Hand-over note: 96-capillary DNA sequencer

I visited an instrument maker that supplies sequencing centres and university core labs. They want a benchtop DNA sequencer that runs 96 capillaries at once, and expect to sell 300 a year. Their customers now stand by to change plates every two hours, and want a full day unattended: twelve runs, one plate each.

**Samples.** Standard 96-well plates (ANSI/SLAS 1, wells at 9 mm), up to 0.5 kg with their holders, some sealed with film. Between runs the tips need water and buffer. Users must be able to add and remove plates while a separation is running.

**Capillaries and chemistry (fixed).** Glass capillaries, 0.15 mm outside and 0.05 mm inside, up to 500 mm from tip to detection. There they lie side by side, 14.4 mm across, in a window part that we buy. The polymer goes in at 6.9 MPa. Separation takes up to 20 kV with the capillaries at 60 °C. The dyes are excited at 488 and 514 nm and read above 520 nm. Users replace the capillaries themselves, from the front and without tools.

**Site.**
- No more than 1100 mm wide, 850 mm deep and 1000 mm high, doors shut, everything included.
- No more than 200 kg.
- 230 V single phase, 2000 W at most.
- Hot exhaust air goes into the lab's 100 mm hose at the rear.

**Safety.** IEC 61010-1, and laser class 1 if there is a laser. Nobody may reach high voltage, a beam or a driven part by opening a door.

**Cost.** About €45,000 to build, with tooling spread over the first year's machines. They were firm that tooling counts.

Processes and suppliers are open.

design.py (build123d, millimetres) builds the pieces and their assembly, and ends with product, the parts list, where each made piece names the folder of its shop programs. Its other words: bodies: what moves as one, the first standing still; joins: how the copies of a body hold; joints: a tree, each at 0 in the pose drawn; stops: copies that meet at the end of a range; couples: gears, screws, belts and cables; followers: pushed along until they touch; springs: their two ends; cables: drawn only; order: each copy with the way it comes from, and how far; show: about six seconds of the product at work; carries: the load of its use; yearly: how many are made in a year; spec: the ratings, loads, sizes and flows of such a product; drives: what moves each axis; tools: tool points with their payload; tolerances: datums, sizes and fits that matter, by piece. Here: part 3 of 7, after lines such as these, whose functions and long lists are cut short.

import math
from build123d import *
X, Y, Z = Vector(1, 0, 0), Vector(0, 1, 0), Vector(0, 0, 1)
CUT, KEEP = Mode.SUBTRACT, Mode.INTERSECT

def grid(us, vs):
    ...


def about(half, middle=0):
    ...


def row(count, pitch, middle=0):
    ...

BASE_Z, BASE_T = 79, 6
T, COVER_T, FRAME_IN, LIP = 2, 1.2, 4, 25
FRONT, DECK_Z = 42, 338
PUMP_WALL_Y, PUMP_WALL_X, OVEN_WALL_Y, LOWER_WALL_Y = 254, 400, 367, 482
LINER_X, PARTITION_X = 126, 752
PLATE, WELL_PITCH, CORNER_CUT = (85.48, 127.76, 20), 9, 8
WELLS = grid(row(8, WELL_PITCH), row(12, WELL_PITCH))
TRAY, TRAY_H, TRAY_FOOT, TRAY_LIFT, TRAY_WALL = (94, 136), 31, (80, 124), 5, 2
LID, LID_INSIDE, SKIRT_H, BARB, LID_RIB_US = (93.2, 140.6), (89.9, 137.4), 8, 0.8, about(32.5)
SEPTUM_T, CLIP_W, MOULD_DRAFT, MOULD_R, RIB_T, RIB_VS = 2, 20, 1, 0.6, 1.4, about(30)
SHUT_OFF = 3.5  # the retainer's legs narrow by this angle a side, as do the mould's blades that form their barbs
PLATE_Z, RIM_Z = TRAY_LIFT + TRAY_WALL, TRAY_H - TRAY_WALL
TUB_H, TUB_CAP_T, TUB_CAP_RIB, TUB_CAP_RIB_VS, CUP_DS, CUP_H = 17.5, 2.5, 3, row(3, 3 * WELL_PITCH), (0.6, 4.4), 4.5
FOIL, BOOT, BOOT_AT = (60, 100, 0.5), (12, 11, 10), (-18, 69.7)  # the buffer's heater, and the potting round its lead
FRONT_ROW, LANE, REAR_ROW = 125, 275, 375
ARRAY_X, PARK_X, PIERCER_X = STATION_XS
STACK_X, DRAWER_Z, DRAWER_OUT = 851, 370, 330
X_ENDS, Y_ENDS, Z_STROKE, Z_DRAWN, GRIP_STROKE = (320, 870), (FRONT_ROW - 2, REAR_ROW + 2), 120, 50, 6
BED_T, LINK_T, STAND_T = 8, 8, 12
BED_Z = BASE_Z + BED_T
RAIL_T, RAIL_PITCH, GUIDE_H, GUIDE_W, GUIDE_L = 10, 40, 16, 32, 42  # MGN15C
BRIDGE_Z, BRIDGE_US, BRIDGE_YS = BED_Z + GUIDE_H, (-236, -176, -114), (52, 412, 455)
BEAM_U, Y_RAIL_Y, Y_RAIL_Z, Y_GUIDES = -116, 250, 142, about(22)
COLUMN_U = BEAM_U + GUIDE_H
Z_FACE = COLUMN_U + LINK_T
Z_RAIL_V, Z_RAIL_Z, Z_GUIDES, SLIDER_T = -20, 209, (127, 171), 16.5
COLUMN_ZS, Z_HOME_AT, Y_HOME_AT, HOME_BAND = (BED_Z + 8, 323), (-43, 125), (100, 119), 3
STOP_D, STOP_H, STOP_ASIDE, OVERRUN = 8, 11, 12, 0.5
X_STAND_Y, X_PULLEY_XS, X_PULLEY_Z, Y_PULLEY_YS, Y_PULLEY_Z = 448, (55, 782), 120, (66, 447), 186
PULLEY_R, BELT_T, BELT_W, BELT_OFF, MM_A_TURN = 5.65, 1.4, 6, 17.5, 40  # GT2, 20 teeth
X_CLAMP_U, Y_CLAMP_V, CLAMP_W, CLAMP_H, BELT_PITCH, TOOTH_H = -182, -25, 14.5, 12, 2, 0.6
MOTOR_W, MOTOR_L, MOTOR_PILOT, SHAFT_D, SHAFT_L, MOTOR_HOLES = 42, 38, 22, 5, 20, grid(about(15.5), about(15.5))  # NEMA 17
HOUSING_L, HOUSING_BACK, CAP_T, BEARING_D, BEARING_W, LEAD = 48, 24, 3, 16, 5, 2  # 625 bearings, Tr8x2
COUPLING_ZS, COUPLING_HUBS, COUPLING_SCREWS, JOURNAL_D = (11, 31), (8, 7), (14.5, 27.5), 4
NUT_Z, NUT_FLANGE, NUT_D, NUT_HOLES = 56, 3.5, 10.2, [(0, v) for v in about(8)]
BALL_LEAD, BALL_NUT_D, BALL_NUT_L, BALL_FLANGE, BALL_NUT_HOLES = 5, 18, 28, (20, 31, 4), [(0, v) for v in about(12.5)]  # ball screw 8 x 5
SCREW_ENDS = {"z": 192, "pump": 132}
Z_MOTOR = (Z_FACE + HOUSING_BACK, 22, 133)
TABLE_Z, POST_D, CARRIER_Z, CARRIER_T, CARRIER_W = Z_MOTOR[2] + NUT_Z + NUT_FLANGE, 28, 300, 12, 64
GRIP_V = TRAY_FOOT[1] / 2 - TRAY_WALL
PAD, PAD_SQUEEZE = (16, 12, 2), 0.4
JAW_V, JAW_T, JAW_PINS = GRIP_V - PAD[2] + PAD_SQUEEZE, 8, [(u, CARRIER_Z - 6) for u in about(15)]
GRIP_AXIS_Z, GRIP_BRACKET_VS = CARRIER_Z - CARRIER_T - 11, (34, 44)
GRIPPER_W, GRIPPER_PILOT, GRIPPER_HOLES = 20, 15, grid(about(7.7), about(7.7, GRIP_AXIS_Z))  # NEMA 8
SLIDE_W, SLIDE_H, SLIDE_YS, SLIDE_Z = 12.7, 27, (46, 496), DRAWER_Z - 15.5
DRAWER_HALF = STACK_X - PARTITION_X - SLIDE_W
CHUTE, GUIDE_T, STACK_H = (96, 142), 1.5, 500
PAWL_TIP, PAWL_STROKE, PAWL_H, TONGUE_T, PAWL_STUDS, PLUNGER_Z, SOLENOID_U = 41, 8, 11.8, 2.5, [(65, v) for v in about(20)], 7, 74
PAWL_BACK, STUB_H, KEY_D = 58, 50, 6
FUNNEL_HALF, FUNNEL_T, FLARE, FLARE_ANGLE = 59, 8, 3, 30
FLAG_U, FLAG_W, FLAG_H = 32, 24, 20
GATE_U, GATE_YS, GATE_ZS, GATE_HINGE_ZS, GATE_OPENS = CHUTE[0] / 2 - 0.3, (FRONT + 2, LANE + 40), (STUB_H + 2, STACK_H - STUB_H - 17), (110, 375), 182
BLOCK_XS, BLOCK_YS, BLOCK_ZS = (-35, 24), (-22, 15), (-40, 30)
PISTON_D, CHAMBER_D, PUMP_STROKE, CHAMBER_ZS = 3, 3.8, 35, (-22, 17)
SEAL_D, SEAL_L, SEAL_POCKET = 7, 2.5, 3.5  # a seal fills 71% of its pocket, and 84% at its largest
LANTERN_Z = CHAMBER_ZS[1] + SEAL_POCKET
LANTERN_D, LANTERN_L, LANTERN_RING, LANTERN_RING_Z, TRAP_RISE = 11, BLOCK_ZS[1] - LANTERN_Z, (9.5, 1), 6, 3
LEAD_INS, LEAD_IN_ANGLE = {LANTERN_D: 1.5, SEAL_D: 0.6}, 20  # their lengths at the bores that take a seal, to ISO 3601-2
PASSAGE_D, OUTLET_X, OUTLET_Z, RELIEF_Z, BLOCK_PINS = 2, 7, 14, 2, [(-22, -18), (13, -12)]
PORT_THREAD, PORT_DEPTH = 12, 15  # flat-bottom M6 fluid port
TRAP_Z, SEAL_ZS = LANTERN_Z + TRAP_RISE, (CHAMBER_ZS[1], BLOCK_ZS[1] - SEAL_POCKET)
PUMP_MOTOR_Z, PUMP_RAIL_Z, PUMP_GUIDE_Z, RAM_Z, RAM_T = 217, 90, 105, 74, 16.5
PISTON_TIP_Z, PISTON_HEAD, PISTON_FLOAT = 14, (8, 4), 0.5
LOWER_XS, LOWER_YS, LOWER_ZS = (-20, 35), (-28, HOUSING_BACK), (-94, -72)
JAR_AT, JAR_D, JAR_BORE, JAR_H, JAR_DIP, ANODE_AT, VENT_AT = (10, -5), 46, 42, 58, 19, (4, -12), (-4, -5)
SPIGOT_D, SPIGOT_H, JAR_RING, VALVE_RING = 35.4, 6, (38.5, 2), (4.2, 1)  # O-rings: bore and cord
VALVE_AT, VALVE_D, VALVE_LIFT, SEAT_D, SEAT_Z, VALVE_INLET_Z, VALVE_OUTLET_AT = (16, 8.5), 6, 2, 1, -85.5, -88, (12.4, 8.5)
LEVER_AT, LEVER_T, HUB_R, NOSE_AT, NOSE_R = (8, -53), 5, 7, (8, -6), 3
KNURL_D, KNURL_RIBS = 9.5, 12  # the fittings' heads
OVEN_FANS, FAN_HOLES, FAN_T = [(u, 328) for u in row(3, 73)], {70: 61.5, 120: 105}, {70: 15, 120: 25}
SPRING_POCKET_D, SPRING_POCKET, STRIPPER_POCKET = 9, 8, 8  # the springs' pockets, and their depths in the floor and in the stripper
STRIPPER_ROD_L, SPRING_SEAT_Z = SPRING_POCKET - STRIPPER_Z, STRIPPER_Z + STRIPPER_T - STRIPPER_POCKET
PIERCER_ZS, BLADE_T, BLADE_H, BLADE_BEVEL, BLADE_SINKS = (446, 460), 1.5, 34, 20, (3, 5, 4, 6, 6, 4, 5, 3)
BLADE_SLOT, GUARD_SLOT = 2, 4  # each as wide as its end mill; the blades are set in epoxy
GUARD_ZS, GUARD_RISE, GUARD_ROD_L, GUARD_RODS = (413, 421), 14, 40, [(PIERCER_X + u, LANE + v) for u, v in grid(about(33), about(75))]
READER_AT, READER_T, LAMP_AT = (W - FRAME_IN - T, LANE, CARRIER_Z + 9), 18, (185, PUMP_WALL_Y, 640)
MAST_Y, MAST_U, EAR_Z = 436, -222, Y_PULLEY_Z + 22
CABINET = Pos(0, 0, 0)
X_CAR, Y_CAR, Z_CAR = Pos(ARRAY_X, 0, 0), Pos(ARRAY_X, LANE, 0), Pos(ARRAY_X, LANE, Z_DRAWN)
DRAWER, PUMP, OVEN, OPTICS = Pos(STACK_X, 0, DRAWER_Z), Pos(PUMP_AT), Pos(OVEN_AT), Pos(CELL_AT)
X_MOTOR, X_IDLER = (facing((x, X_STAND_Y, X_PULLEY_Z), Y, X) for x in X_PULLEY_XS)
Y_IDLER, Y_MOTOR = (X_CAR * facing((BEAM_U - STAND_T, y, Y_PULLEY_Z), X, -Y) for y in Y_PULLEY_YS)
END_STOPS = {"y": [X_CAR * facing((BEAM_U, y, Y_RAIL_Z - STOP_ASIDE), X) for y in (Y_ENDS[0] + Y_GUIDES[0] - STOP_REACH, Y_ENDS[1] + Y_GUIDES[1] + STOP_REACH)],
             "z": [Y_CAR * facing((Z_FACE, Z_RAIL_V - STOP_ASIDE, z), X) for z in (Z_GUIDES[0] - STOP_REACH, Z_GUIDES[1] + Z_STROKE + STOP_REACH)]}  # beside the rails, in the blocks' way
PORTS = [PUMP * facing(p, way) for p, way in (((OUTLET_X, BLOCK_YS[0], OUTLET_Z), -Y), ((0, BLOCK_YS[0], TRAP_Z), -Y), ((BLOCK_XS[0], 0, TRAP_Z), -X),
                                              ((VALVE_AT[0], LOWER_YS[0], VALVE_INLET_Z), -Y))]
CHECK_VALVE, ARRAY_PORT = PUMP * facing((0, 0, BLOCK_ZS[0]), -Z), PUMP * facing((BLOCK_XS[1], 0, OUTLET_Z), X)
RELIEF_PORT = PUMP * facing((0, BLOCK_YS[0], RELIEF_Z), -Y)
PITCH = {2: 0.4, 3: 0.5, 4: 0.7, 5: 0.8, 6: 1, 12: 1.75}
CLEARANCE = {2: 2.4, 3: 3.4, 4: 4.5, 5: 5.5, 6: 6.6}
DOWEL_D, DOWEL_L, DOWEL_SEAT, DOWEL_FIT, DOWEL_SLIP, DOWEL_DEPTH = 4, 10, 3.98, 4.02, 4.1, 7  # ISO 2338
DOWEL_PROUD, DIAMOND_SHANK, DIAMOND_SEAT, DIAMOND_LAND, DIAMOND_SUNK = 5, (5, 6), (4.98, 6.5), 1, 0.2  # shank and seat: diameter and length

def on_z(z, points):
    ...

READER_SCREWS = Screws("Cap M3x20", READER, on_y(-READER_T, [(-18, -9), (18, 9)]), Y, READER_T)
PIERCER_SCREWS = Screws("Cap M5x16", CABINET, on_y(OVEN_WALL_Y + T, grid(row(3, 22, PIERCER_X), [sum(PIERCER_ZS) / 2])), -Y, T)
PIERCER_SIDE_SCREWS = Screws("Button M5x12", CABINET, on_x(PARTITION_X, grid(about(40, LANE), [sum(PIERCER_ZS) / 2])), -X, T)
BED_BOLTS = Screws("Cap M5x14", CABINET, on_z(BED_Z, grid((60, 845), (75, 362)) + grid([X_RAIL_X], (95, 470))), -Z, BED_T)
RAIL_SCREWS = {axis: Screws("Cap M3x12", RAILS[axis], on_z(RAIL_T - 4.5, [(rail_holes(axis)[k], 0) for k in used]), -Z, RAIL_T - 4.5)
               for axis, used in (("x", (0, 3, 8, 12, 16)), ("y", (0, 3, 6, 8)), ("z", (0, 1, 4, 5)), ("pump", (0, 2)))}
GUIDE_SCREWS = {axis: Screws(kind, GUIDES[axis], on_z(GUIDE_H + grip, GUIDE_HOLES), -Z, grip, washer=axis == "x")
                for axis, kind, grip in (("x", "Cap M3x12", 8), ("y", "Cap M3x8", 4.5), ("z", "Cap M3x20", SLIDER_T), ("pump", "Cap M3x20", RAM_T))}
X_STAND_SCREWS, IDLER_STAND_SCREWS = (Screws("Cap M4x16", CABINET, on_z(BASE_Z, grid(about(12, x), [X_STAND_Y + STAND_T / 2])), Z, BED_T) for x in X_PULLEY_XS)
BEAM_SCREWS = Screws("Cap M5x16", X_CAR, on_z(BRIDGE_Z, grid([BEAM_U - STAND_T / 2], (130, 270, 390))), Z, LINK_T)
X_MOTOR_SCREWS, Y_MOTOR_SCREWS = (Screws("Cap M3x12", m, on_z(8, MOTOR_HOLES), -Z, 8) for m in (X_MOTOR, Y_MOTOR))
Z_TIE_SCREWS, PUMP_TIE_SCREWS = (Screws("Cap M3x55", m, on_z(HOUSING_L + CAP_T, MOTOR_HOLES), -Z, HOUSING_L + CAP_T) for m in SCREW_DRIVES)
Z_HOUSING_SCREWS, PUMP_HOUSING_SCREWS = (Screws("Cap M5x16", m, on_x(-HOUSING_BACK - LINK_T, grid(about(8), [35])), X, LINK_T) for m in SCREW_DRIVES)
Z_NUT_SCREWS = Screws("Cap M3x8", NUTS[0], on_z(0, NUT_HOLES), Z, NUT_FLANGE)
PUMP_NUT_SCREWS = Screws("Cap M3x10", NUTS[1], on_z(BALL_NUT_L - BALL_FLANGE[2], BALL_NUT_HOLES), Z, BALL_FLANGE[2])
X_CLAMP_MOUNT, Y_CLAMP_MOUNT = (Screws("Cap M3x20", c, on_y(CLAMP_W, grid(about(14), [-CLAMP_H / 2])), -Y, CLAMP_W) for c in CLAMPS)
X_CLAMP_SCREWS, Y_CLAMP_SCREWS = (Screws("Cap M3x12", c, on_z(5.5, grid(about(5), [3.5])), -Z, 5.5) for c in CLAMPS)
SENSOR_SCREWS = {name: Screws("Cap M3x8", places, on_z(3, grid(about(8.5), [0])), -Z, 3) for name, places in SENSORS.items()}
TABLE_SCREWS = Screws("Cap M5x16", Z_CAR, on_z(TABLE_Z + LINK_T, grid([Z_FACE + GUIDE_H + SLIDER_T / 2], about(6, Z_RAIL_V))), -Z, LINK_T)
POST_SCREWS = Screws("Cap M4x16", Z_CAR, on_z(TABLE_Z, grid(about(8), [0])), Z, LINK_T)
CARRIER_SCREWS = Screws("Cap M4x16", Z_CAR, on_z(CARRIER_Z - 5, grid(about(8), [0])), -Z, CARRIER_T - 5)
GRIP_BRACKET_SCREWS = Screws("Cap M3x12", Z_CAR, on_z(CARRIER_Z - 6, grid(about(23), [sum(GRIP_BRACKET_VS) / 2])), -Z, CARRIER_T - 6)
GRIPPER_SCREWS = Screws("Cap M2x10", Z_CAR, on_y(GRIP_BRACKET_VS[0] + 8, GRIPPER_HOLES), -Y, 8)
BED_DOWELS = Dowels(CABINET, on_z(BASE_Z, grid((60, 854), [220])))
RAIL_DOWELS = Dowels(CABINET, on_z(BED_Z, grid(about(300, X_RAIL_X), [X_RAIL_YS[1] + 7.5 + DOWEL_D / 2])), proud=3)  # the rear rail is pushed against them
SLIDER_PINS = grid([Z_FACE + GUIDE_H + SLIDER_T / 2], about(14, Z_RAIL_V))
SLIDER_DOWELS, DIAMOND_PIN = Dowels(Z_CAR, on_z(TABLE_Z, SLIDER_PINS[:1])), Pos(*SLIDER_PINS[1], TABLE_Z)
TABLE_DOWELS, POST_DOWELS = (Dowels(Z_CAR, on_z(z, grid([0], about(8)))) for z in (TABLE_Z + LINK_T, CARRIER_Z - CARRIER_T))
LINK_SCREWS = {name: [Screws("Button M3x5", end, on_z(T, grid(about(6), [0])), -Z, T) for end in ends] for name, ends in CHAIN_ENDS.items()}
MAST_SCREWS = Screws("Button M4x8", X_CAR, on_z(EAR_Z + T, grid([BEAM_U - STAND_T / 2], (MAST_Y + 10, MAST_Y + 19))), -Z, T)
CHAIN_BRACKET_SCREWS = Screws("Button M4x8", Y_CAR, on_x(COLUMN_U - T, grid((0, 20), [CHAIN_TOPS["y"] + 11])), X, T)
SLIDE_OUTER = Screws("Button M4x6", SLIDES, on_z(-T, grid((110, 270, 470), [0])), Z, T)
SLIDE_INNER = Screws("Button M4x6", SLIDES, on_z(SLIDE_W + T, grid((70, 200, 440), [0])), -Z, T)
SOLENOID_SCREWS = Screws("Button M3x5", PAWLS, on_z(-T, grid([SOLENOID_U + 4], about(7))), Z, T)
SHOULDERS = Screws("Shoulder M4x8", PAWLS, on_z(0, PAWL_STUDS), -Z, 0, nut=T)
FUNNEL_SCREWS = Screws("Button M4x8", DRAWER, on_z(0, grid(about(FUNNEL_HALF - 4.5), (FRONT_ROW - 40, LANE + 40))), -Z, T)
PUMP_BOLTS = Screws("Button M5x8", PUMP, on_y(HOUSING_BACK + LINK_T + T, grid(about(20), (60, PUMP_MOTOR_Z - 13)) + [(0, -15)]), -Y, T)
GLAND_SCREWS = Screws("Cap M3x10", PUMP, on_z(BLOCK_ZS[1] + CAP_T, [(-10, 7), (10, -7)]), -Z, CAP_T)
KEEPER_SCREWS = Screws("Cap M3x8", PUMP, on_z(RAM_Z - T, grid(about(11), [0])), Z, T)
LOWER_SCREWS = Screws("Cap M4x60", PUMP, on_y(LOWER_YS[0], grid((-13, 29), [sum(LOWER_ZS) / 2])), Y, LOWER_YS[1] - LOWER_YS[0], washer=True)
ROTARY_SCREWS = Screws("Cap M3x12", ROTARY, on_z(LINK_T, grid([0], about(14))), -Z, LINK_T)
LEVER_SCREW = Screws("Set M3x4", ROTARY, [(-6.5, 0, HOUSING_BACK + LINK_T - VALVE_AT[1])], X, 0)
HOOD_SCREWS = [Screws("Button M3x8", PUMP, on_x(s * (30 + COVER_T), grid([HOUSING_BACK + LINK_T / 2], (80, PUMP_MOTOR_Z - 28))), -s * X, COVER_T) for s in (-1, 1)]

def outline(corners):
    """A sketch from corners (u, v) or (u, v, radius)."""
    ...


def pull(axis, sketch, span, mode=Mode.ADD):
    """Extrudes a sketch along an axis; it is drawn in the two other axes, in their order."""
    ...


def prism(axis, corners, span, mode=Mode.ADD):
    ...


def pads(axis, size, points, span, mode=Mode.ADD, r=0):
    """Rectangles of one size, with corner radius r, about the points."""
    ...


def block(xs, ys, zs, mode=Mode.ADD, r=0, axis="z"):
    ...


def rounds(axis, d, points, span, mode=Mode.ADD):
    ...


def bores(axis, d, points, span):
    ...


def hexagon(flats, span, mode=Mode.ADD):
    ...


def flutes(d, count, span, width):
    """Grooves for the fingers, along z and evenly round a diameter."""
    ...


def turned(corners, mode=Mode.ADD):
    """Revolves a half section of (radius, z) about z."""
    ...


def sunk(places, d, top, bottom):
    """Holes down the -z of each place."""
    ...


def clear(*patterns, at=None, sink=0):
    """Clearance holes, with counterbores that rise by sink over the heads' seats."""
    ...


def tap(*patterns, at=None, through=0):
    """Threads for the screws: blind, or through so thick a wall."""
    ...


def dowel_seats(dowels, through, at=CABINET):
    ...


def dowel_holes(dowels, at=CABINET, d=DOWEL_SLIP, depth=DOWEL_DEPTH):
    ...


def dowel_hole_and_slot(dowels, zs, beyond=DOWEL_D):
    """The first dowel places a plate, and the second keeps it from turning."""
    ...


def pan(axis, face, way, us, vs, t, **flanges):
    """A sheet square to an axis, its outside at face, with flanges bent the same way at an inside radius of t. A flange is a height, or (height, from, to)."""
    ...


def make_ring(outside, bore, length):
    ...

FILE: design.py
def make_lead_screw(axis):
    """The bearings' nut passes over the coupling's journal to its thread."""
    r, (tip, step), end = JOURNAL_D / 2, (COUPLING_ZS[1] - COUPLING_HUBS[1] - 0.5, COUPLING_ZS[1] + 0.3), SCREW_ENDS[axis]
    with BuildPart() as p:
        turned([(0, tip), (r, tip), (r, step), (2.5, step), (2.5, HOUSING_L), (4, HOUSING_L), (4, end - 1), (3, end), (0, end)])
        block((r - 0.5, 5), about(5), (tip, COUPLING_ZS[1] - 1), CUT)
    return p.part


def make_lead_nut():
    with BuildPart() as p:
        turned([(4.03, 0), (11, 0), (11, NUT_FLANGE), (NUT_D / 2, NUT_FLANGE), (NUT_D / 2, 15), (4.03, 15)])
        bores("z", 3.4, NUT_HOLES, (0, NUT_FLANGE))
    return p.part


def make_ball_nut():
    across, long, t = BALL_FLANGE
    zs = (BALL_NUT_L - t, BALL_NUT_L)
    with BuildPart() as p:
        rounds("z", long, [(0, 0)], zs)
        pads("z", (across, 2 * long), [(0, 0)], zs, KEEP)
        rounds("z", BALL_NUT_D, [(0, 0)], (0, BALL_NUT_L))
        bores("z", 8.06, [(0, 0)], (0, BALL_NUT_L))
        bores("z", CLEARANCE[3], BALL_NUT_HOLES, zs)
    return p.part


def make_buffer():
    with BuildPart() as p:
        turned([(0, 0), (5, 0), (5, 7, 1), (0, 7)])
    return p.part


def make_end_stop():
    with BuildPart() as p:
        turned([(0, -7), (2, -7), (2, 0), (STOP_D / 2, 0), (STOP_D / 2, STOP_H, 1), (0, STOP_H)])
        hexagon(2.5, (STOP_H - 3, STOP_H), CUT)
    return p.part


def make_photo_sensor():
    with BuildPart() as p:
        block(about(12), about(4.5), (0, 3), r=2)
        block(about(4.5), about(4.5), (3, 10))
        clear(SENSOR_SCREWS["x"])
    return p.part


def make_fan(size):
    t = FAN_T[size]
    with BuildPart() as p:
        pads("z", (size, size), [(0, 0)], (0, t), r=5)
        bores("z", size - 4, [(0, 0)], (0, t))
        rounds("z", 0.4 * size, [(0, 0)], (1, t))
        for shape in ((size - 3, 3), (3, size - 3)):
            pads("z", shape, [(0, 0)], (t - 2, t))
        with Locations((0, 0, t / 2 - 1)), PolarLocations(0.31 * size, 7):
            Box(0.3 * size, 0.22 * size, 1, rotation=(35, 0, 0))
        bores("z", CLEARANCE[4], grid(*[about(FAN_HOLES[size] / 2)] * 2), (0, t))
    return p.part


# ======== Autosampler
def make_sampler_bed():
    zs = (BASE_Z, BED_Z)
    with BuildPart() as p:
        block((34, 860), (FRONT + 10, LOWER_WALL_Y - 4), zs, r=8)
        block((X_ENDS[0] - 105, X_ENDS[1] - 36), (FRONT_ROW - 12, REAR_ROW + 48), zs, CUT, r=8)
        clear(BED_BOLTS, X_STAND_SCREWS, IDLER_STAND_SCREWS)
        tap(RAIL_SCREWS["x"], SENSOR_SCREWS["x"], at=CABINET, through=BED_T)
        dowel_seats(RAIL_DOWELS, BED_T)
        dowel_hole_and_slot(BED_DOWELS, zs, beyond=12)
    return p.part


def motor_seat(datum, at):
    sunk([at.inverse() * datum], MOTOR_PILOT + 0.1, -STAND_T, 0)


def make_motor_stand():
    with BuildPart() as p:
        block(about(MOTOR_W / 2, X_PULLEY_XS[0]), (X_STAND_Y, X_STAND_Y + STAND_T), (BED_Z, X_PULLEY_Z + MOTOR_W / 2), axis="y")
        motor_seat(X_MOTOR, CABINET)
        clear(X_MOTOR_SCREWS, at=CABINET, sink=4)
        tap(X_STAND_SCREWS)
    return p.part


def make_idler_stand():
    x, ys = X_PULLEY_XS[1], (X_STAND_Y, X_STAND_Y + STAND_T)
    with BuildPart() as p:
        block(about(18, x), ys, (BED_Z, X_PULLEY_Z + 12), axis="y")
        pads("y", (11, 5.2), [(x, X_PULLEY_Z)], ys, CUT, r=2.6)
        tap(IDLER_STAND_SCREWS)
    return p.part


def make_idler_pin():
    top = BELT_OFF + 4.1
    with BuildPart() as p:
        turned([(0, -8.5), (2, -8.5), (2.5, -8), (2.5, STAND_T), (4.5, STAND_T), (4.5, BELT_OFF - 4.1), (2.48, BELT_OFF - 4.1), (2.48, top), (2, top), (2, top + 0.75),
                (2.48, top + 0.75), (2.48, top + 2.2), (2.18, top + 2.5), (0, top + 2.5)])
    return p.part


def make_bridge():
    (a, b, c), (front, wing, rear) = BRIDGE_US, BRIDGE_YS
    with BuildPart() as p:
        prism("z", [(b, front, 4), (c, front, 4), (c, rear), (a, rear), (a, wing - 24, 4), (b, wing - 24, 12)], (BRIDGE_Z, BRIDGE_Z + LINK_T))
        clear(GUIDE_SCREWS["x"], BEAM_SCREWS, at=X_CAR)
        tap(X_CLAMP_MOUNT, at=X_CAR)
        tap(LINK_SCREWS["y"][0], at=X_CAR, through=LINK_T)
    return p.part


def make_y_beam():
    us, foot, low, (idler, motor) = (BEAM_U - STAND_T, BEAM_U), BRIDGE_Z + LINK_T, Y_RAIL_Z + 18, Y_PULLEY_YS
    with BuildPart() as p:
        prism("x", [(idler - 12, foot), (motor - 6, foot), (motor + 22, low, 6), (motor + 22, EAR_Z, 4), (motor - 22, EAR_Z, 4), (motor - 22, low, 8),
                    (idler + 14, low, 8), (idler + 14, Y_PULLEY_Z + 12, 4), (idler - 12, Y_PULLEY_Z + 12, 4)], us)
        pads("x", (11, 5.2), [(idler, Y_PULLEY_Z)], us, CUT, r=2.6)
        motor_seat(Y_MOTOR, X_CAR)
        clear(Y_MOTOR_SCREWS, at=X_CAR, sink=4)
        tap(RAIL_SCREWS["y"], SENSOR_SCREWS["y"], at=X_CAR, through=STAND_T)
        tap(BEAM_SCREWS, MAST_SCREWS)
        sunk([X_CAR.inverse() * q for q in END_STOPS["y"]], 4, 0, STAND_T)
        bores("x", 8, [Y_HOME_AT], us)
    return p.part


def make_belt_clamp():
    with BuildPart() as p:
        block(about(20), (0, CLAMP_W), (-CLAMP_H, 0))
        clear(X_CLAMP_MOUNT)
        tap(X_CLAMP_SCREWS, through=CLAMP_H)
    return p.part

def make_clamp_plate():
    """Its ribs lie between the belt's teeth."""
    with BuildPart() as p:
        block(about(10), (0, CLAMP_W), (0, 5.5))
        block(about(10), (7, CLAMP_W), (0, BELT_T - TOOTH_H), CUT)
        pads("z", (1.2, CLAMP_W), grid(row(9, BELT_PITCH), [7 + CLAMP_W / 2]), (0, BELT_T), CUT, r=0.6)
        clear(X_CLAMP_SCREWS)
    return p.part


def make_z_column():
    """Its foot passes 3 over the heads of the bed's bolts."""
    foot, top = COLUMN_ZS
    with BuildPart() as p:
        prism("x", [(-49, foot + 15, 6), (-41, foot, 6), (45, foot, 4), (45, 212, 6), (0, 240, 20), (0, top, 4), (-49, top, 4)], (COLUMN_U, Z_FACE))
        clear(GUIDE_SCREWS["y"], at=Y_CAR, sink=3.5)
        clear(Z_HOUSING_SCREWS, at=Y_CAR)
        tap(RAIL_SCREWS["z"], SENSOR_SCREWS["z"], Y_CLAMP_MOUNT, CHAIN_BRACKET_SCREWS, at=Y_CAR, through=LINK_T)
        sunk([Y_CAR.inverse() * q for q in END_STOPS["z"]], 4, 0, LINK_T)
    return p.part


def make_drive_housing():
    seat = HOUSING_L - 2 * BEARING_W
    with BuildPart() as p:
        block((-HOUSING_BACK, MOTOR_W / 2), about(MOTOR_W / 2), (0, HOUSING_L), r=2)
        turned([(0, 0), (MOTOR_PILOT / 2 + 0.05, 0), (MOTOR_PILOT / 2 + 0.05, seat - 2), (6.5, seat - 2), (6.5, seat), (BEARING_D / 2, seat), (BEARING_D / 2, HOUSING_L), (0, HOUSING_L)], CUT)
        bores("x", 18, [(0, sum(COUPLING_SCREWS) / 2)], (0, MOTOR_W))
        bores("z", 4.5, MOTOR_HOLES, (0, HOUSING_L))
        tap(Z_HOUSING_SCREWS)
    return p.part


def make_bearing_cap():
    zs = (HOUSING_L, HOUSING_L + CAP_T)
    with BuildPart() as p:
        pads("z", (MOTOR_W, MOTOR_W), [(0, 0)], zs, r=4)
        bores("z", 13, [(0, 0)], zs)
        clear(Z_TIE_SCREWS)
    return p.part


def make_z_slider():
    """Its wing covers the home sensor at the bottom of the stroke, and nowhere else."""
    u, (front, rear), foot, (v, z) = Z_FACE + GUIDE_H, about(18, Z_RAIL_V), Z_GUIDES[0] - 18, Z_HOME_AT
    wing = [(front, z + 13, 3), (v - 5, z + 13), (v - 5, z - HOME_BAND), (front, z - HOME_BAND, 3)]
    with BuildPart() as p:
        prism("x", [(front, foot), (rear, foot), (rear, TABLE_Z), (front, TABLE_Z), *wing], (u, u + SLIDER_T))
        clear(GUIDE_SCREWS["z"], at=Z_CAR)
        tap(TABLE_SCREWS)
        dowel_seats(SLIDER_DOWELS, DOWEL_DEPTH, Z_CAR)
        sunk([DIAMOND_PIN], DIAMOND_SEAT[0], 0, DIAMOND_SEAT[1])
    return p.part


def make_lift_table():
    zs, u = (TABLE_Z, TABLE_Z + LINK_T), Z_FACE + 12
    with BuildPart() as p:
        prism("z", [(u, -48, 3), (u + 28, -48, 8), (17, -15, 8), (17, 15, 8), (u + 28, 38, 8), (u, 38, 3)], zs)
        bores("z", NUT_D + 0.1, [Z_MOTOR[:2]], zs)
        clear(TABLE_SCREWS, POST_SCREWS)
        tap(Z_NUT_SCREWS, at=Z_CAR, through=LINK_T)
        bores("z", DOWEL_FIT, SLIDER_PINS, zs)
        dowel_seats(TABLE_DOWELS, LINK_T, Z_CAR)
    return p.part


def make_lift_post():
    a, b, r = TABLE_Z + LINK_T, CARRIER_Z - CARRIER_T, POST_D / 2 - 0.5
    with BuildPart() as p:
        turned([(0, a), (r - 0.5, a), (r, a + 0.5), (r, b - 0.5), (r - 0.5, b), (0, b)])
        tap(POST_SCREWS, CARRIER_SCREWS)
        dowel_holes(TABLE_DOWELS, Z_CAR, DOWEL_FIT)
        dowel_seats(POST_DOWELS, DOWEL_DEPTH, Z_CAR)
    return p.part


def make_carrier():
    back = GRIP_BRACKET_VS[1]
    with BuildPart() as p:
        block(about(CARRIER_W / 2), (-GRIP_V + 0.1, back), (CARRIER_Z - CARRIER_T, CARRIER_Z), r=4)
        block(about(CARRIER_W / 2), (-GRIP_V, 1.5 - GRIP_V), (CARRIER_Z - 1, CARRIER_Z), CUT)
        bores("y", 4.1, JAW_PINS, (back - 26, back))
        clear(CARRIER_SCREWS, GRIP_BRACKET_SCREWS, sink=6)
        dowel_holes(POST_DOWELS, Z_CAR, DOWEL_FIT, CARRIER_T)
    return p.part


def make_gripper_bracket():
    with BuildPart() as p:
        block(about(28), GRIP_BRACKET_VS, (GRIP_AXIS_Z - 12, CARRIER_Z - CARRIER_T), r=2, axis="y")
        bores("y", GRIPPER_PILOT + 0.1, [(0, GRIP_AXIS_Z)], GRIP_BRACKET_VS)
        clear(GRIPPER_SCREWS, sink=2)
        tap(GRIP_BRACKET_SCREWS)
    return p.part


def make_gripper_jaw():
    ys = (JAW_V - JAW_T, JAW_V)
    with BuildPart() as p:
        prism("y", [(-9, GRIP_AXIS_Z - 6, 3), (9, GRIP_AXIS_Z - 6, 3), (22, CARRIER_Z - 12, 3), (22, CARRIER_Z - 1, 1), (-22, CARRIER_Z - 1, 1), (-22, CARRIER_Z - 12, 3)], ys)
        bores("y", 3.97, JAW_PINS, ys)
        bores("y", 3, [(0, GRIP_AXIS_Z)], ys)
    return p.part


def make_rubber_pad():
    with BuildPart() as p:
        pads("z", PAD[:2], [(0, 0)], (0, PAD[2]), r=2)
    return p.part


def make_dowel(d, length):
    with BuildPart() as p:
        turned([(0, 0), (d / 2 - 0.3, 0), (d / 2, 0.6), (d / 2, length - 0.6), (d / 2 - 0.3, length), (0, length)])
    return p.part


def make_diamond_pin():
    """Its head bears on two lands. Its shank is wider than the head, so the table shuts it in its blind seat."""
    r, land, shank, length = DOWEL_D / 2, DIAMOND_LAND / 2, DIAMOND_SHANK[0] / 2, DIAMOND_SHANK[1]
    edge = math.sqrt(r**2 - land**2)
    with BuildPart() as p:
        turned([(0, -length), (shank - 0.3, -length), (shank, 0.6 - length), (shank, 0), (r, 0), (r, DOWEL_PROUD - 0.6), (r - 0.3, DOWEL_PROUD), (0, DOWEL_PROUD)])
        for s in (-1, 1):
            prism("z", [(u, s * v) for u, v in ((-DOWEL_D, land), (-edge, land), (0, r - land), (edge, land), (DOWEL_D, land), (0, DOWEL_D))], (0, DOWEL_PROUD), CUT)
    return p.part


def make_gripper_motor():
    face, half = GRIP_BRACKET_VS[0], GRIPPER_W / 2
    with BuildPart() as p:
        block(about(half), (face - 20, face), about(half, GRIP_AXIS_Z), r=2, axis="y")
        rounds("y", GRIPPER_PILOT, [(0, GRIP_AXIS_Z)], (face, face + 1.5))
        bores("y", 4.06, [(0, GRIP_AXIS_Z)], (face - 18, face + 1.5))
        tap(GRIPPER_SCREWS, through=3)
    return p.part


def make_gripper_rod():
    with BuildPart() as p:
        rounds("y", 4, [(0, GRIP_AXIS_Z)], (23, JAW_V - JAW_T))
        rounds("y", 3, [(0, GRIP_AXIS_Z)], (JAW_V - JAW_T, JAW_V - 2))
    return p.part


# ======== Plate assemblies
def keyed(size, r, by):
    """A rounded rectangle with its rear left corner cut, so far outside the plate's own cut."""
    u, v = size[0] / 2, size[1] / 2
    cut = u + v - (PLATE[0] + PLATE[1]) / 2 + CORNER_CUT - by * math.sqrt(2)
    return [(-u, -v, r), (u, -v, r), (u, v, r), (cut - u, v, r), (-u, v - cut, r)]


def drafted(size, r, z, rise, mode=Mode.ADD, grow=False, key=None):
    """A rounded or keyed rectangle at z, drawn up or down with the mould's draft."""
    with BuildSketch(Plane.XY.offset(z)) as sketch:
        if key is None:
            RectangleRounded(*size, r)
        else:
            add(outline(keyed(size, r, key)))
    extrude(sketch.sketch, amount=abs(rise), dir=Z if rise > 0 else -Z, taper=-MOULD_DRAFT if grow else MOULD_DRAFT, mode=mode)


def grown(size, by):
    return size[0] + 2 * by, size[1] + 2 * by


def make_plate_base():
    """Four ramps in its foot bring it to the middle of the carrier. Its four corner walls key the plate, and seat the retainer."""
    nest, side = grown(PLATE, 0.4), CARRIER_W / 2 + 0.1
    with BuildPart() as ramps:
        with BuildSketch(Plane.XY.offset(TRAY_LIFT)), Locations(*grid([0], RIB_VS)):
            Rectangle(TRAY_FOOT[0] - TRAY_WALL, RIB_T)
        extrude(amount=TRAY_LIFT, dir=-Z, taper=MOULD_DRAFT)
        prism("y", [(-side - 2.4, 0), (side + 2.4, 0), (side, 3.5), (side, TRAY_LIFT), (-side, TRAY_LIFT), (-side, 3.5)], about(TRAY_FOOT[1] / 2), CUT)
    with BuildPart() as p:
        drafted(TRAY_FOOT, 4, TRAY_LIFT, -TRAY_LIFT)
        chamfer(p.edges().group_by(Axis.Z)[0], 0.8)
        drafted(TRAY, 4, TRAY_LIFT, TRAY_WALL, key=4.5)
        drafted(grown(TRAY_FOOT, -TRAY_WALL), 2, TRAY_LIFT, -TRAY_LIFT, CUT, True)
        drafted(grown(nest, TRAY_WALL), 4, PLATE_Z, RIM_Z - PLATE_Z, key=0.4 + TRAY_WALL)
        drafted(nest, 2, PLATE_Z, RIM_Z - PLATE_Z, CUT, True, key=0.4)
        flange = [e for f in p.faces().filter_by(Plane.XY) if f.inner_wires() and f.outer_wire().bounding_box().size.X > TRAY[0] - 1 for e in f.outer_wire().edges()]
        fillet([e for e in p.edges() if round(e.center().Z, 2) in (TRAY_LIFT, PLATE_Z) and e not in flange], MOULD_R)
        for axis, half in (("y", 28), ("x", 25)):
            prism(axis, [(-half - 2, TRAY_H), (-half, PLATE_Z, 3), (half, PLATE_Z, 3), (half + 2, TRAY_H)], about(TRAY[1]), CUT)
        add(ramps.part)
    return p.part


def make_sample_plate():
    top = PLATE_Z + PLATE[2] + SEPTUM_T
    with BuildPart() as p:
        prism("z", keyed(PLATE, 3, 0), (PLATE_Z, top))
        bores("z", 5, WELLS, (PLATE_Z + 1, top))
    return p.part


def make_reservoir():
    """The buffer's heater lies in the shallow channel under its floor."""
    half = FOIL[0] / 2 + 1
    with BuildPart() as p:
        drafted(grown(PLATE, -0.4), 4, PLATE_Z, TUB_H, grow=True, key=-0.4)
        fillet(p.edges().group_by(Axis.Z)[0], MOULD_R + TRAY_WALL / 2)
        drafted(grown(PLATE, -0.4 - TRAY_WALL), 2, PLATE_Z + TRAY_WALL, TUB_H, CUT, True, key=-0.4 - TRAY_WALL)
        fillet(p.edges().filter_by_position(Axis.Z, *about(0.1, PLATE_Z + TRAY_WALL)), MOULD_R)
        prism("y", [(-half - 1, PLATE_Z), (half + 1, PLATE_Z), (half, PLATE_Z + FOIL[2]), (-half, PLATE_Z + FOIL[2])], about(PLATE[1]), CUT)
    return p.part


def make_reservoir_cap():
    """It plugs the tub's mouth and backs the septum round every cup; the retainer holds the septum down on it. The tips' 19 N bend it by 0.3."""
    rim, plug = PLATE_Z + TUB_H, -0.3 - TRAY_WALL
    with BuildPart() as p:
        drafted(grown(PLATE, plug), 2.4, rim, -TUB_CAP_RIB, key=plug)
        drafted(grown(PLATE, plug - RIB_T), 1, rim, -TUB_CAP_RIB, CUT, True, key=plug - RIB_T)
        with BuildSketch(Plane.XY.offset(rim)), Locations(*grid([0], TUB_CAP_RIB_VS)):
            Rectangle(PLATE[0] + 2 * plug - RIB_T, RIB_T)
        extrude(amount=TUB_CAP_RIB, dir=-Z, taper=MOULD_DRAFT)
        drafted(grown(PLATE, 0.3), 4, rim, TUB_CAP_T, key=0.3)
        bores("z", 5, WELLS, (rim, rim + TUB_CAP_T))
    return p.part


def septum_cups(wall, height):
    """Cones round the tips' ways, from the cups' lips upward."""
    lip, mouth = (d / 2 + wall for d in CUP_DS)
    with BuildPart() as p:
        with Locations(*on_z(RIM_Z - CUP_H + height / 2, WELLS)):
            Cone(lip, lip + (mouth - lip) * height / CUP_H, height)
    return p.part


def make_septum():
    with BuildPart() as p:
        drafted(grown(PLATE, 0.4), 4, RIM_Z, -SEPTUM_T, key=0.4)
        add(septum_cups(0.7, CUP_H - SEPTUM_T))
        add(septum_cups(0, CUP_H), mode=CUT)
    return p.part


def make_buffer_heater():
    """No conductor is bare: the foil is sealed in an earthed guard, and its joints to the screened lead are potted in a silicone boot."""
    (u, v), zs = BOOT_AT, (PLATE_Z, PLATE_Z + FOIL[2])
    with BuildPart() as p:
        pads("z", FOIL[:2], [(0, 0)], zs, r=3)
        block(about(4, u), (0, v), zs)
        pads("z", BOOT[:2], [BOOT_AT], (PLATE_Z, PLATE_Z + BOOT[2]), r=2)
    return p.part


LEG_V = TRAY[1] / 2 + 0.1


def retainer_leg(s):
    """A leg with its barb, which springs under the base's flange."""
    hook = TRAY[1] / 2 - BARB
    return [(s * v, z) for v, z in ((LEG_V + 0.3, RIM_Z), (LEG_V, TRAY_LIFT - 0.05), (hook, TRAY_LIFT - 0.05), (hook, TRAY_LIFT - 0.6), (LEG_V + 0.2, TRAY_LIFT - 2.5),
                                    (LEG_V + 1.4, TRAY_LIFT - 2.5), (LEG_V + 1.9, RIM_Z))]


def leg_taper():
    """Narrows both legs from their roots toward their barbs."""
    root, tip = CLIP_W / 2, CLIP_W / 2 - RIM_Z * math.tan(math.radians(SHUT_OFF))
    prism("y", [(-root, RIM_Z), (-tip, 0), (tip, 0), (root, RIM_Z)], about(LID[1]), KEEP)


def make_retainer():
    """Its skirt and four ribs hold it on the base within 0.2 each way; the skirt also backs the legs, each of which lets go at about 6 N."""
    with BuildPart() as legs:
        for s in (-1, 1):
            prism("x", retainer_leg(s), about(CLIP_W / 2))
        leg_taper()
    with BuildPart() as p:
        drafted(LID, 4, RIM_Z, -SKIRT_H, key=5.5)
        drafted(LID_INSIDE, 2.4, RIM_Z, -SKIRT_H, CUT, True, key=3.9)
        with BuildSketch(Plane.XY.offset(RIM_Z)), Locations(*grid(LID_RIB_US, about(LEG_V - 0.25))):
            Rectangle(RIB_T, 3.5)
        extrude(amount=SKIRT_H - 1, dir=-Z, taper=MOULD_DRAFT)
        prism("z", keyed(LID, 4, 5.5), (RIM_Z, TRAY_H))
        chamfer(p.edges().group_by(Axis.Z)[-1], 0.8)
        bores("z", 5, WELLS, (RIM_Z, TRAY_H))
        pads("z", (CLIP_W, 2.5), grid([0], about(LEG_V - 0.95)), (RIM_Z, TRAY_H), CUT)
        add(legs.part)
    return p.part


# ======== Stacker
def make_drawer():
    """The edge of its rear tab stands over the home sensor only within 1 of the slides' stop."""
    with BuildPart() as p:
        pan("z", 0, -1, about(DRAWER_HALF), (FRONT + 1, SLIDE_YS[1]), T, left=29, right=29, front=24, rear=(FLAG_H, *about(FLAG_W / 2, FLAG_U)))
        pads("z", CHUTE, grid([0], (FRONT_ROW, LANE)), (-T, 0), CUT, r=1.5)
        pads("y", (90, 8), [(0, -15)], (FRONT, FRONT + 4), CUT, r=4)
        clear(SLIDE_INNER, SOLENOID_SCREWS, FUNNEL_SCREWS, at=DRAWER)
        tap(SHOULDERS, LINK_SCREWS["drawer"][1], at=DRAWER, through=T)
    return p.part


def make_stack_funnel():  # its flared mouths lead in a plate that is up to 3.7 off
    zs = (-T - FUNNEL_T, -T)
    with BuildPart() as p:
        block(about(FUNNEL_HALF), (FRONT + 5.5, LANE + 81), zs, r=4)
        pads("z", CHUTE, grid([0], (FRONT_ROW, LANE)), zs, CUT, r=3.5)
        with BuildSketch(Plane.XY.offset(zs[0])), Locations(*grid([0], (FRONT_ROW, LANE))):
            RectangleRounded(*grown(CHUTE, FLARE), 3.5 + FLARE)
        extrude(amount=FLARE / math.tan(math.radians(FLARE_ANGLE)), taper=FLARE_ANGLE, mode=CUT)
        tap(FUNNEL_SCREWS, through=FUNNEL_T)
    return p.part


def make_stack_guide():
    """Its right side is open between two stubs: plates go in and out there, behind the gate."""
    face, half = -CHUTE[1] / 2 - GUIDE_T, CHUTE[0] / 2 + GUIDE_T
    with BuildPart() as p:
        pan("y", face, 1, about(half), (0, STACK_H), GUIDE_T, left=20, right=20)
        block((-36, 28), (face, face + GUIDE_T), (20, STACK_H - 20), CUT, r=8, axis="y")
        block((half - 3 * GUIDE_T, half), (face, 0), (STUB_H, STACK_H - STUB_H), CUT)
    return p.part


def make_stack_key():  # it stands in the corner that the plate assemblies lack
    with BuildPart() as p:
        rounds("z", KEY_D, [(0, 0)], (0, STACK_H))
    return p.part


def make_stack_gate():  # its bends lead the plates past it
    with BuildPart() as p:
        pan("x", GATE_U, 1, GATE_YS, GATE_ZS, GUIDE_T, top=12, bottom=12)
    return p.part


def make_gate_magnet():
    face = FRONT_ROW + CHUTE[1] / 2 + GUIDE_T
    with BuildPart() as p:
        block((GATE_U - 10, GATE_U), (face, face + 4), about(10, STACK_H / 2))
    return p.part


def make_stack_collar():
    zs = (STACK_H, STACK_H + T)
    with BuildPart() as p:
        block(about(CHUTE[0] / 2 + 10), (FRONT + 2, LANE + 81), zs, r=6)
        pads("z", CHUTE, grid([0], (FRONT_ROW, LANE)), zs, CUT, r=1.5)
    return p.part


def make_slide_channel():
    with BuildPart() as p:
        block(SLIDE_YS, about(SLIDE_H / 2), (0, 10))
        block((0, SLIDE_YS[1] - 2), about(SLIDE_H / 2 - 1.5), (4, 8.5), CUT)
        block((0, SLIDE_YS[1] - 2), about(SLIDE_H / 2 - 3.5), (4, 10), CUT)
        block((SLIDE_YS[1] - 22 - DRAWER_OUT, SLIDE_YS[1] - 12 - DRAWER_OUT), about(4), (4, 6.5))
        tap(SLIDE_OUTER, through=4)
    return p.part


def make_slide_runner():
    with BuildPart() as p:
        ys = (SLIDE_YS[0], SLIDE_YS[1] - 2)
        block(ys, about(SLIDE_H / 2 - 1.55), (4.05, 8.45))
        block(ys, about(SLIDE_H / 2 - 3.6), (8, SLIDE_W))
        block((0, ys[1] - 10), about(5), (4, 7), CUT)
        tap(SLIDE_INNER, through=SLIDE_W - 7)
    return p.part


def make_pawl():
    body, back = CHUTE[0] / 2 + 2, SOLENOID_U - 2
    with BuildPart() as p:
        block((PAWL_TIP, back), about(30), (0, PAWL_H), r=2)
        block((PAWL_TIP, body), about(30), (TONGUE_T, PAWL_H), CUT)
        block((PAWL_BACK, back + 10), about(13), (0, PAWL_H), CUT, r=3.5)
        pads("z", (PAWL_STROKE + 5.2, 5.2), [(u - PAWL_STROKE / 2 + 0.1, v) for u, v in PAWL_STUDS], (0, PAWL_H), CUT, r=2.6)
        bores("x", 3, [(0, PLUNGER_Z)], (body, PAWL_BACK))
    return p.part


def make_solenoid():
    with BuildPart() as p:
        block((SOLENOID_U, SOLENOID_U + 23), about(11), (0, 2 * PLUNGER_Z + 1))
        bores("x", 6.1, [(0, PLUNGER_Z)], (SOLENOID_U, SOLENOID_U + 20.5))
        tap(SOLENOID_SCREWS, through=4)
    return p.part


def make_plunger():
    with BuildPart() as p:
        rounds("x", 6, [(0, PLUNGER_Z)], (PAWL_BACK, SOLENOID_U + 12))
        rounds("x", 3, [(0, PLUNGER_Z)], (PAWL_BACK - 6, PAWL_BACK))
    return p.part


SPRINGS = {"pawl": dict(wire=0.5, outer=8, active_coils=6, free_length=19, fitted_length=SOLENOID_U - PAWL_BACK),
           "valve": dict(wire=0.6, outer=8, active_coils=4, free_length=14.5, fitted_length=8),
           "guard": dict(wire=0.8, outer=8, active_coils=14, free_length=43, fitted_length=GUARD_ZS[0] + GUARD_ROD_L - GUARD_ZS[1]),
           "stripper": dict(wire=0.7, outer=8, active_coils=22.5, free_length=75, fitted_length=SPRING_POCKET - SPRING_SEAT_Z)}


def coil(name):
    s = SPRINGS[name]
    return make_ring(s["outer"], s["outer"] - 2 * s["wire"], s["fitted_length"])


def make_pawl_spring():
    return coil("pawl")


def make_valve_spring():
    return coil("valve")


def make_stripper_spring():
    return coil("stripper")


def make_guard_spring():
    return coil("guard")


def make_piercer():  # its slots have four depths, so that 24 points go through the seal at a time
    (under, top), seat = PIERCER_ZS, GUARD_ZS[0] + GUARD_ROD_L
    with BuildPart() as p:
        block((PIERCER_X - 40, PARTITION_X - T), (LANE - 82, OVEN_WALL_Y), PIERCER_ZS, r=3)
        for x, sink in zip(row(8, WELL_PITCH, PIERCER_X), BLADE_SINKS):
            pads("z", (BLADE_SLOT, 110), [(x, LANE)], (under, under + sink), CUT, r=BLADE_SLOT / 2)
        bores("z", 9, GUARD_RODS, (under, seat))
        bores("z", 3, GUARD_RODS, (seat, top))
        tap(PIERCER_SCREWS, PIERCER_SIDE_SCREWS)
    return p.part


def blade_outline():
    root = BLADE_H - 8
    teeth = [c for u in row(12, WELL_PITCH) for c in ((u - 1.5, root), (u - 1.5, 4), (u, 0), (u + 1.5, 4), (u + 1.5, root))]
    return [(-54, BLADE_H), (-54, root), *teeth, (54, root), (54, BLADE_H)]


def make_piercer_blade():  # one ground bevel across its teeth makes twelve lancet points
    with BuildPart() as p:
        prism("z", blade_outline(), (0, BLADE_T))
        prism("x", [(0, 0), (BLADE_T / math.tan(math.radians(BLADE_BEVEL)), BLADE_T), (0, BLADE_T)], about(60), CUT)
    return p.part


def make_piercer_guard():  # it hides the points, and pushes the plate off them with 30 to 68 N
    with BuildPart() as p:
        pads("z", (80, 164), [(PIERCER_X, LANE)], GUARD_ZS, r=6)
        pads("z", (GUARD_SLOT, 108), grid(row(8, WELL_PITCH, PIERCER_X), [LANE]), GUARD_ZS, CUT, r=GUARD_SLOT / 2)
        bores("z", 4.2, GUARD_RODS, GUARD_ZS)
    return p.part


def make_guard_rod():
    """A shoulder screw of 4 mm with an M3 end; its head bears at z = 0."""
    end = -GUARD_ROD_L
    with BuildPart() as p:
        turned([(0, end - 7), (1.2, end - 7), (1.5, end - 6.7), (1.5, end), (2, end), (2, 0), (3.5, 0), (3.5, 3), (0, 3)])
        hexagon(2, (1.5, 3), CUT)
    return p.part


def make_barcode_reader():  # it reads the long side of a plate that has come down from the input stack, through the window in its base, from 82 away
    with BuildPart() as p:
        block(about(22), (-READER_T, 0), about(13), r=2, axis="y")
        block(about(14), (-READER_T, 1 - READER_T), about(6), CUT, axis="y")
        clear(READER_SCREWS)
    return p.part


# ======== Polymer pump
def ports(*places):
    """Flat-bottom fluid ports: the fitting's ferrule seals on the floor."""
    places = [PUMP.inverse() * q for q in places]
    sunk(places, 6, 0, PORT_THREAD + 1)
    sunk(places, 6 - PITCH[6], 0, PORT_DEPTH)


def make_pump_plate():
    ys = (HOUSING_BACK, HOUSING_BACK + LINK_T)
    with BuildPart() as p:
        prism("y", [(-30, LOWER_ZS[0] - 4, 3), (LOWER_XS[1], LOWER_ZS[0] - 4, 3), (LOWER_XS[1], BLOCK_ZS[1], 6), (30, BLOCK_ZS[1] + 10, 6), (30, PUMP_MOTOR_Z + 4, 3), (-30, PUMP_MOTOR_Z + 4, 3)], ys)
        bores("y", 14, [LEVER_AT], ys)
        clear(PUMP_HOUSING_SCREWS, ROTARY_SCREWS, at=PUMP)
        tap(PUMP_BOLTS, RAIL_SCREWS["pump"], SENSOR_SCREWS["pump"], LOWER_SCREWS, at=PUMP, through=LINK_T)
        bores("y", 5, BLOCK_PINS, ys)
        tap(*HOOD_SCREWS)
    return p.part


def make_pump_hood():
    with BuildPart() as p:
        pan("y", -32, 1, about(30 + COVER_T), (BLOCK_ZS[1] + 12, PUMP_MOTOR_Z + 60), COVER_T, left=63, right=63)
        bores("y", 24, [(0, RAM_Z + 20)], (-32, -30))
        clear(*HOOD_SCREWS)
    return p.part


def make_piston_ram():  # its wing covers the home sensor
    top = PUMP_MOTOR_Z - NUT_Z - BALL_NUT_L
    with BuildPart() as p:
        prism("y", [(-17, RAM_Z), (17, RAM_Z), (17, top), (-27, top), (-27, top - 14), (-17, top - 14, 4)], (HOUSING_BACK - GUIDE_H - RAM_T, HOUSING_BACK - GUIDE_H))
        bores("z", 10, [(0, 0)], (PUMP_MOTOR_Z - SCREW_ENDS["pump"] - 0.5, top))
        bores("z", PISTON_HEAD[0] + 2 * PISTON_FLOAT, [(0, 0)], (RAM_Z, RAM_Z + PISTON_HEAD[1] + 0.05))
        clear(GUIDE_SCREWS["pump"], at=PUMP)
        tap(PUMP_NUT_SCREWS, KEEPER_SCREWS, at=PUMP)
    return p.part


def make_piston():  # its head floats in the ram, so that the seals alone guide it
    r, (head, top) = PISTON_D / 2, (PISTON_HEAD[0] / 2, RAM_Z + PISTON_HEAD[1])
    with BuildPart() as p:
        turned([(0, PISTON_TIP_Z), (r, PISTON_TIP_Z, 0.5), (r, RAM_Z), (head, RAM_Z), (head, top - 0.6), (1, top), (0, top)])
    return p.part


def make_piston_keeper():
    zs = (RAM_Z - T, RAM_Z)
    with BuildPart() as p:
        pads("z", (32, 14), [(0, 0)], zs, r=3)
        bores("z", PISTON_D + 2 * PISTON_FLOAT + 0.5, [(0, 0)], zs)
        clear(KEEPER_SCREWS)
    return p.part


def seal_bore(d, bottom, top):
    """A bore about z, with a lead-in that is wider than its seal."""
    r, length = d / 2, LEAD_INS[d]
    turned([(0, bottom), (r, bottom), (r, top - length), (r + length * math.tan(math.radians(LEAD_IN_ANGLE)), top), (0, top)], CUT)


def make_pump_block():
    """Polymer enters at the chamber's foot, leaves just under the seal, and flows past the array's tip to the buffer valve: it carries the air out."""
    with BuildPart() as p:
        prism("y", [(BLOCK_XS[0], BLOCK_ZS[0], 2), (BLOCK_XS[1] - 12, BLOCK_ZS[0], 2), (BLOCK_XS[1], BLOCK_ZS[0] + 12, 2), (BLOCK_XS[1], BLOCK_ZS[1], 2), (BLOCK_XS[0], BLOCK_ZS[1], 2)], BLOCK_YS)
        seal_bore(LANTERN_D, LANTERN_Z, BLOCK_ZS[1])
        seal_bore(SEAL_D, CHAMBER_ZS[1], LANTERN_Z)
        bores("z", CHAMBER_D, [(0, 0)], CHAMBER_ZS)
        bores("z", PASSAGE_D, [(0, 0)], (BLOCK_ZS[0], CHAMBER_ZS[0]))
        bores("y", PASSAGE_D, [(OUTLET_X, OUTLET_Z), (0, TRAP_Z), (0, RELIEF_Z)], (BLOCK_YS[0], 0))
        bores("x", 2.5, [(0, TRAP_Z)], (BLOCK_XS[0], 0))
        bores("x", 2.5, [(0, OUTLET_Z)], (0, BLOCK_XS[1]))
        ports(*PORTS[:3], CHECK_VALVE, ARRAY_PORT, RELIEF_PORT)
        bores("y", 8.1, BLOCK_PINS, BLOCK_YS)
        tap(GLAND_SCREWS)
    return p.part


def make_lantern_ring():  # it backs the lower seal and takes its 217 N straight to the gland; the upper seal lies in it unloaded
    r, bore, seat = LANTERN_D / 2 - 0.03, PISTON_D / 2 + 0.05, LANTERN_L - SEAL_POCKET
    grooves = [c for root, (a, b) in ((4, about(1.5, TRAP_RISE)), (LANTERN_RING[0] / 2, about(0.65, LANTERN_RING_Z))) for c in ((r, a), (root, a), (root, b), (r, b))]
    with BuildPart() as p:
        turned([(bore, 0), (r, 0), *grooves, (r, LANTERN_L), (bore, LANTERN_L)])
        seal_bore(SEAL_D, seat, LANTERN_L)
        bores("x", 1.5, [(0, TRAP_RISE)], about(r))
    return p.part


def make_seal_gland():
    zs = (BLOCK_ZS[1], BLOCK_ZS[1] + CAP_T)
    with BuildPart() as p:
        pads("z", (30, 24), [(0, 0)], zs, r=3)
        bores("z", PISTON_D + 1, [(0, 0)], zs)
        clear(GLAND_SCREWS)
    return p.part

PIN_END = HOUSING_BACK - BLOCK_YS[0] - 0.5


def make_mounting_pin():
    """The cross hole takes a tommy bar."""
    seat, end = HOUSING_BACK - BLOCK_YS[1], PIN_END
    with BuildPart() as p:
        turned([(0, -7.5), (2, -7.5), (2.5, -7), (2.5, -1.6), (1.9, -1.6), (1.9, 0), (5.75, 0), (5.75, seat), (3.97, seat), (3.97, end - 0.5), (3.47, end), (1.9, end), (1.9, end + 1.6),
                (2.5, end + 1.6), (2.5, end + 11.5), (2, end + 12), (0, end + 12)])
        bores("x", 3, [(0, seat / 2)], about(6))
    return p.part


def make_knurled_nut():
    with BuildPart() as p:
        turned([(2.5, 0), (5, 0), (5, 6.5), (10, 6.5), (10, 11.5), (2.5, 11.5)])
    return p.part


def port_stem(bore):
    """Ferrule and thread of what goes into a port; the head stands 1 clear."""
    return [(bore / 2, -PORT_DEPTH), (2.45, -PORT_DEPTH), (2.45, -PORT_THREAD), (3, -PORT_THREAD), (3, 1)]


def make_fitting():
    with BuildPart() as p:
        turned([*port_stem(3.2), (KNURL_D / 2, 1), (KNURL_D / 2, 12, 1), (1.6, 12)])
        flutes(KNURL_D, KNURL_RIBS, (3, 12), 1)
    return p.part


def make_trap_plug():
    with BuildPart() as p:
        turned([*port_stem(0), (4.75, 1), (4.75, 8), (2.2, 8), (2, 15), (0, 15)])
    return p.part


def make_check_valve():
    with BuildPart() as p:
        turned([*port_stem(1.6), (3.5, 1), (3.5, 10), (KNURL_D / 2, 11.5), (KNURL_D / 2, 20, 1), (0.8, 20)])
        flutes(KNURL_D, KNURL_RIBS, (10, 20), 1)
    return p.part


def make_relief_valve():  # its outlet, at the end, stands over the drip tray
    with BuildPart() as p:
        turned([*port_stem(0), (KNURL_D / 2, 1), (KNURL_D / 2, 20, 1), (PASSAGE_D / 2, 20), (PASSAGE_D / 2, 12), (0, 12)])
        flutes(KNURL_D, KNURL_RIBS, (3, 20), 1)
    return p.part


def make_array_head():
    with BuildPart() as p:
        turned([*port_stem(2.2), (7.5, 1), (7.5, 8.5), (7, 9), (1.1, 9)])
    return p.part


SPIGOT_Z, DIP_Z = LOWER_ZS[0] - SPIGOT_H, LOWER_ZS[0] - JAR_DIP


def make_lower_block():
    """The pump's pressure ends under the valve's seat. The room over the seat opens to the jar, which is vented."""
    with BuildPart() as p:
        block(LOWER_XS, LOWER_YS, LOWER_ZS, r=2)
        rounds("z", SPIGOT_D, [JAR_AT], (SPIGOT_Z, LOWER_ZS[0]))
        bores("z", VALVE_D, [VALVE_AT], (SEAT_Z, LOWER_ZS[1]))
        bores("z", SEAT_D, [VALVE_AT], (VALVE_INLET_Z, SEAT_Z))
        bores("y", PASSAGE_D, [(VALVE_AT[0], VALVE_INLET_Z)], (LOWER_YS[0], VALVE_AT[1] + 1))
        bores("z", PASSAGE_D, [VALVE_OUTLET_AT], (SPIGOT_Z, SEAT_Z + 2.5))
        bores("z", 3, [VALVE_OUTLET_AT], (SPIGOT_Z, SPIGOT_Z + 5))
        bores("z", 2.5, [ANODE_AT, VENT_AT], (SPIGOT_Z, LOWER_ZS[1]))
        ports(PORTS[3])
        clear(LOWER_SCREWS)
    return p.part


def make_jar_collar():
    r, bore, groove, (a, b) = JAR_BORE / 2 - 0.1, SPIGOT_D / 2 + 0.05, JAR_RING[0] / 2, about(1.3, SPIGOT_H / 2)
    with BuildPart() as p:
        turned([(bore, 0), (r - 0.5, 0), (r, 1), (r, a), (groove, a), (groove, b), (r, b), (r, SPIGOT_H), (bore, SPIGOT_H)])
    return p.part


def make_anode_jar():
    with BuildPart() as p:
        turned([(0, -JAR_H), (JAR_D / 2, -JAR_H, 5), (JAR_D / 2, 0), (JAR_BORE / 2 + 0.6, 0), (JAR_BORE / 2, -1.2), (JAR_BORE / 2, 2 - JAR_H, 3), (0, 2 - JAR_H)])
    return p.part


def make_anode():
    tip, sleeve = DIP_Z - LOWER_ZS[1], SPIGOT_Z - LOWER_ZS[1]
    with BuildPart() as p:
        turned([(0, tip), (0.4, tip), (0.4, sleeve), (1.22, sleeve), (1.22, 0), (2.5, 0), (2.5, 6), (0, 6)])
    return p.part


VALVE_HEAD = LOWER_ZS[1] - SEAT_Z - VALVE_LIFT + SPRINGS["valve"]["fitted_length"]
VALVE_GROOVE = (4.2, 5.5)


def make_valve_pin():
    (a, b), r, groove = VALVE_GROOVE, VALVE_D / 2 - 0.05, VALVE_RING[0] / 2
    with BuildPart() as p:
        turned([(0, 0), (0.8, 0), (0.8, 0.6), (r, 2.8), (r, a), (groove, a), (groove, b), (r, b), (r, VALVE_HEAD), (4.75, VALVE_HEAD), (4.75, VALVE_HEAD + 2), (0, VALVE_HEAD + 2)])
    return p.part


def make_valve_lever():
    zs = about(LEVER_T / 2, HOUSING_BACK + LINK_T - VALVE_AT[1])
    with BuildSketch() as lobe:
        Circle(HUB_R)
        with Locations(NOSE_AT):
            Circle(NOSE_R)
        make_hull()
    with BuildPart() as p:
        pull("z", lobe.sketch, zs)
        bores("z", 6, [(0, 0)], zs)
        sunk(LEVER_SCREW.local, 3, -2, 4)
    return p.part


def make_rotary_solenoid():
    with BuildPart() as p:
        rounds("z", 40, [(0, 0)], (-28, 0))
        bores("z", 6.06, [(0, 0)], (-25, 0))
        bores("z", 20.2, [(0, 0)], (-20.1, -9.9))
        tap(ROTARY_SCREWS, through=5)
    return p.part


def make_rotary_armature():
    with BuildPart() as p:
        rounds("z", 6, [(0, 0)], (-24, 26))
        rounds("z", 20, [(0, 0)], (-20, -10))
        block((-4, -2.5), about(4), (19, 26), CUT)
    return p.part
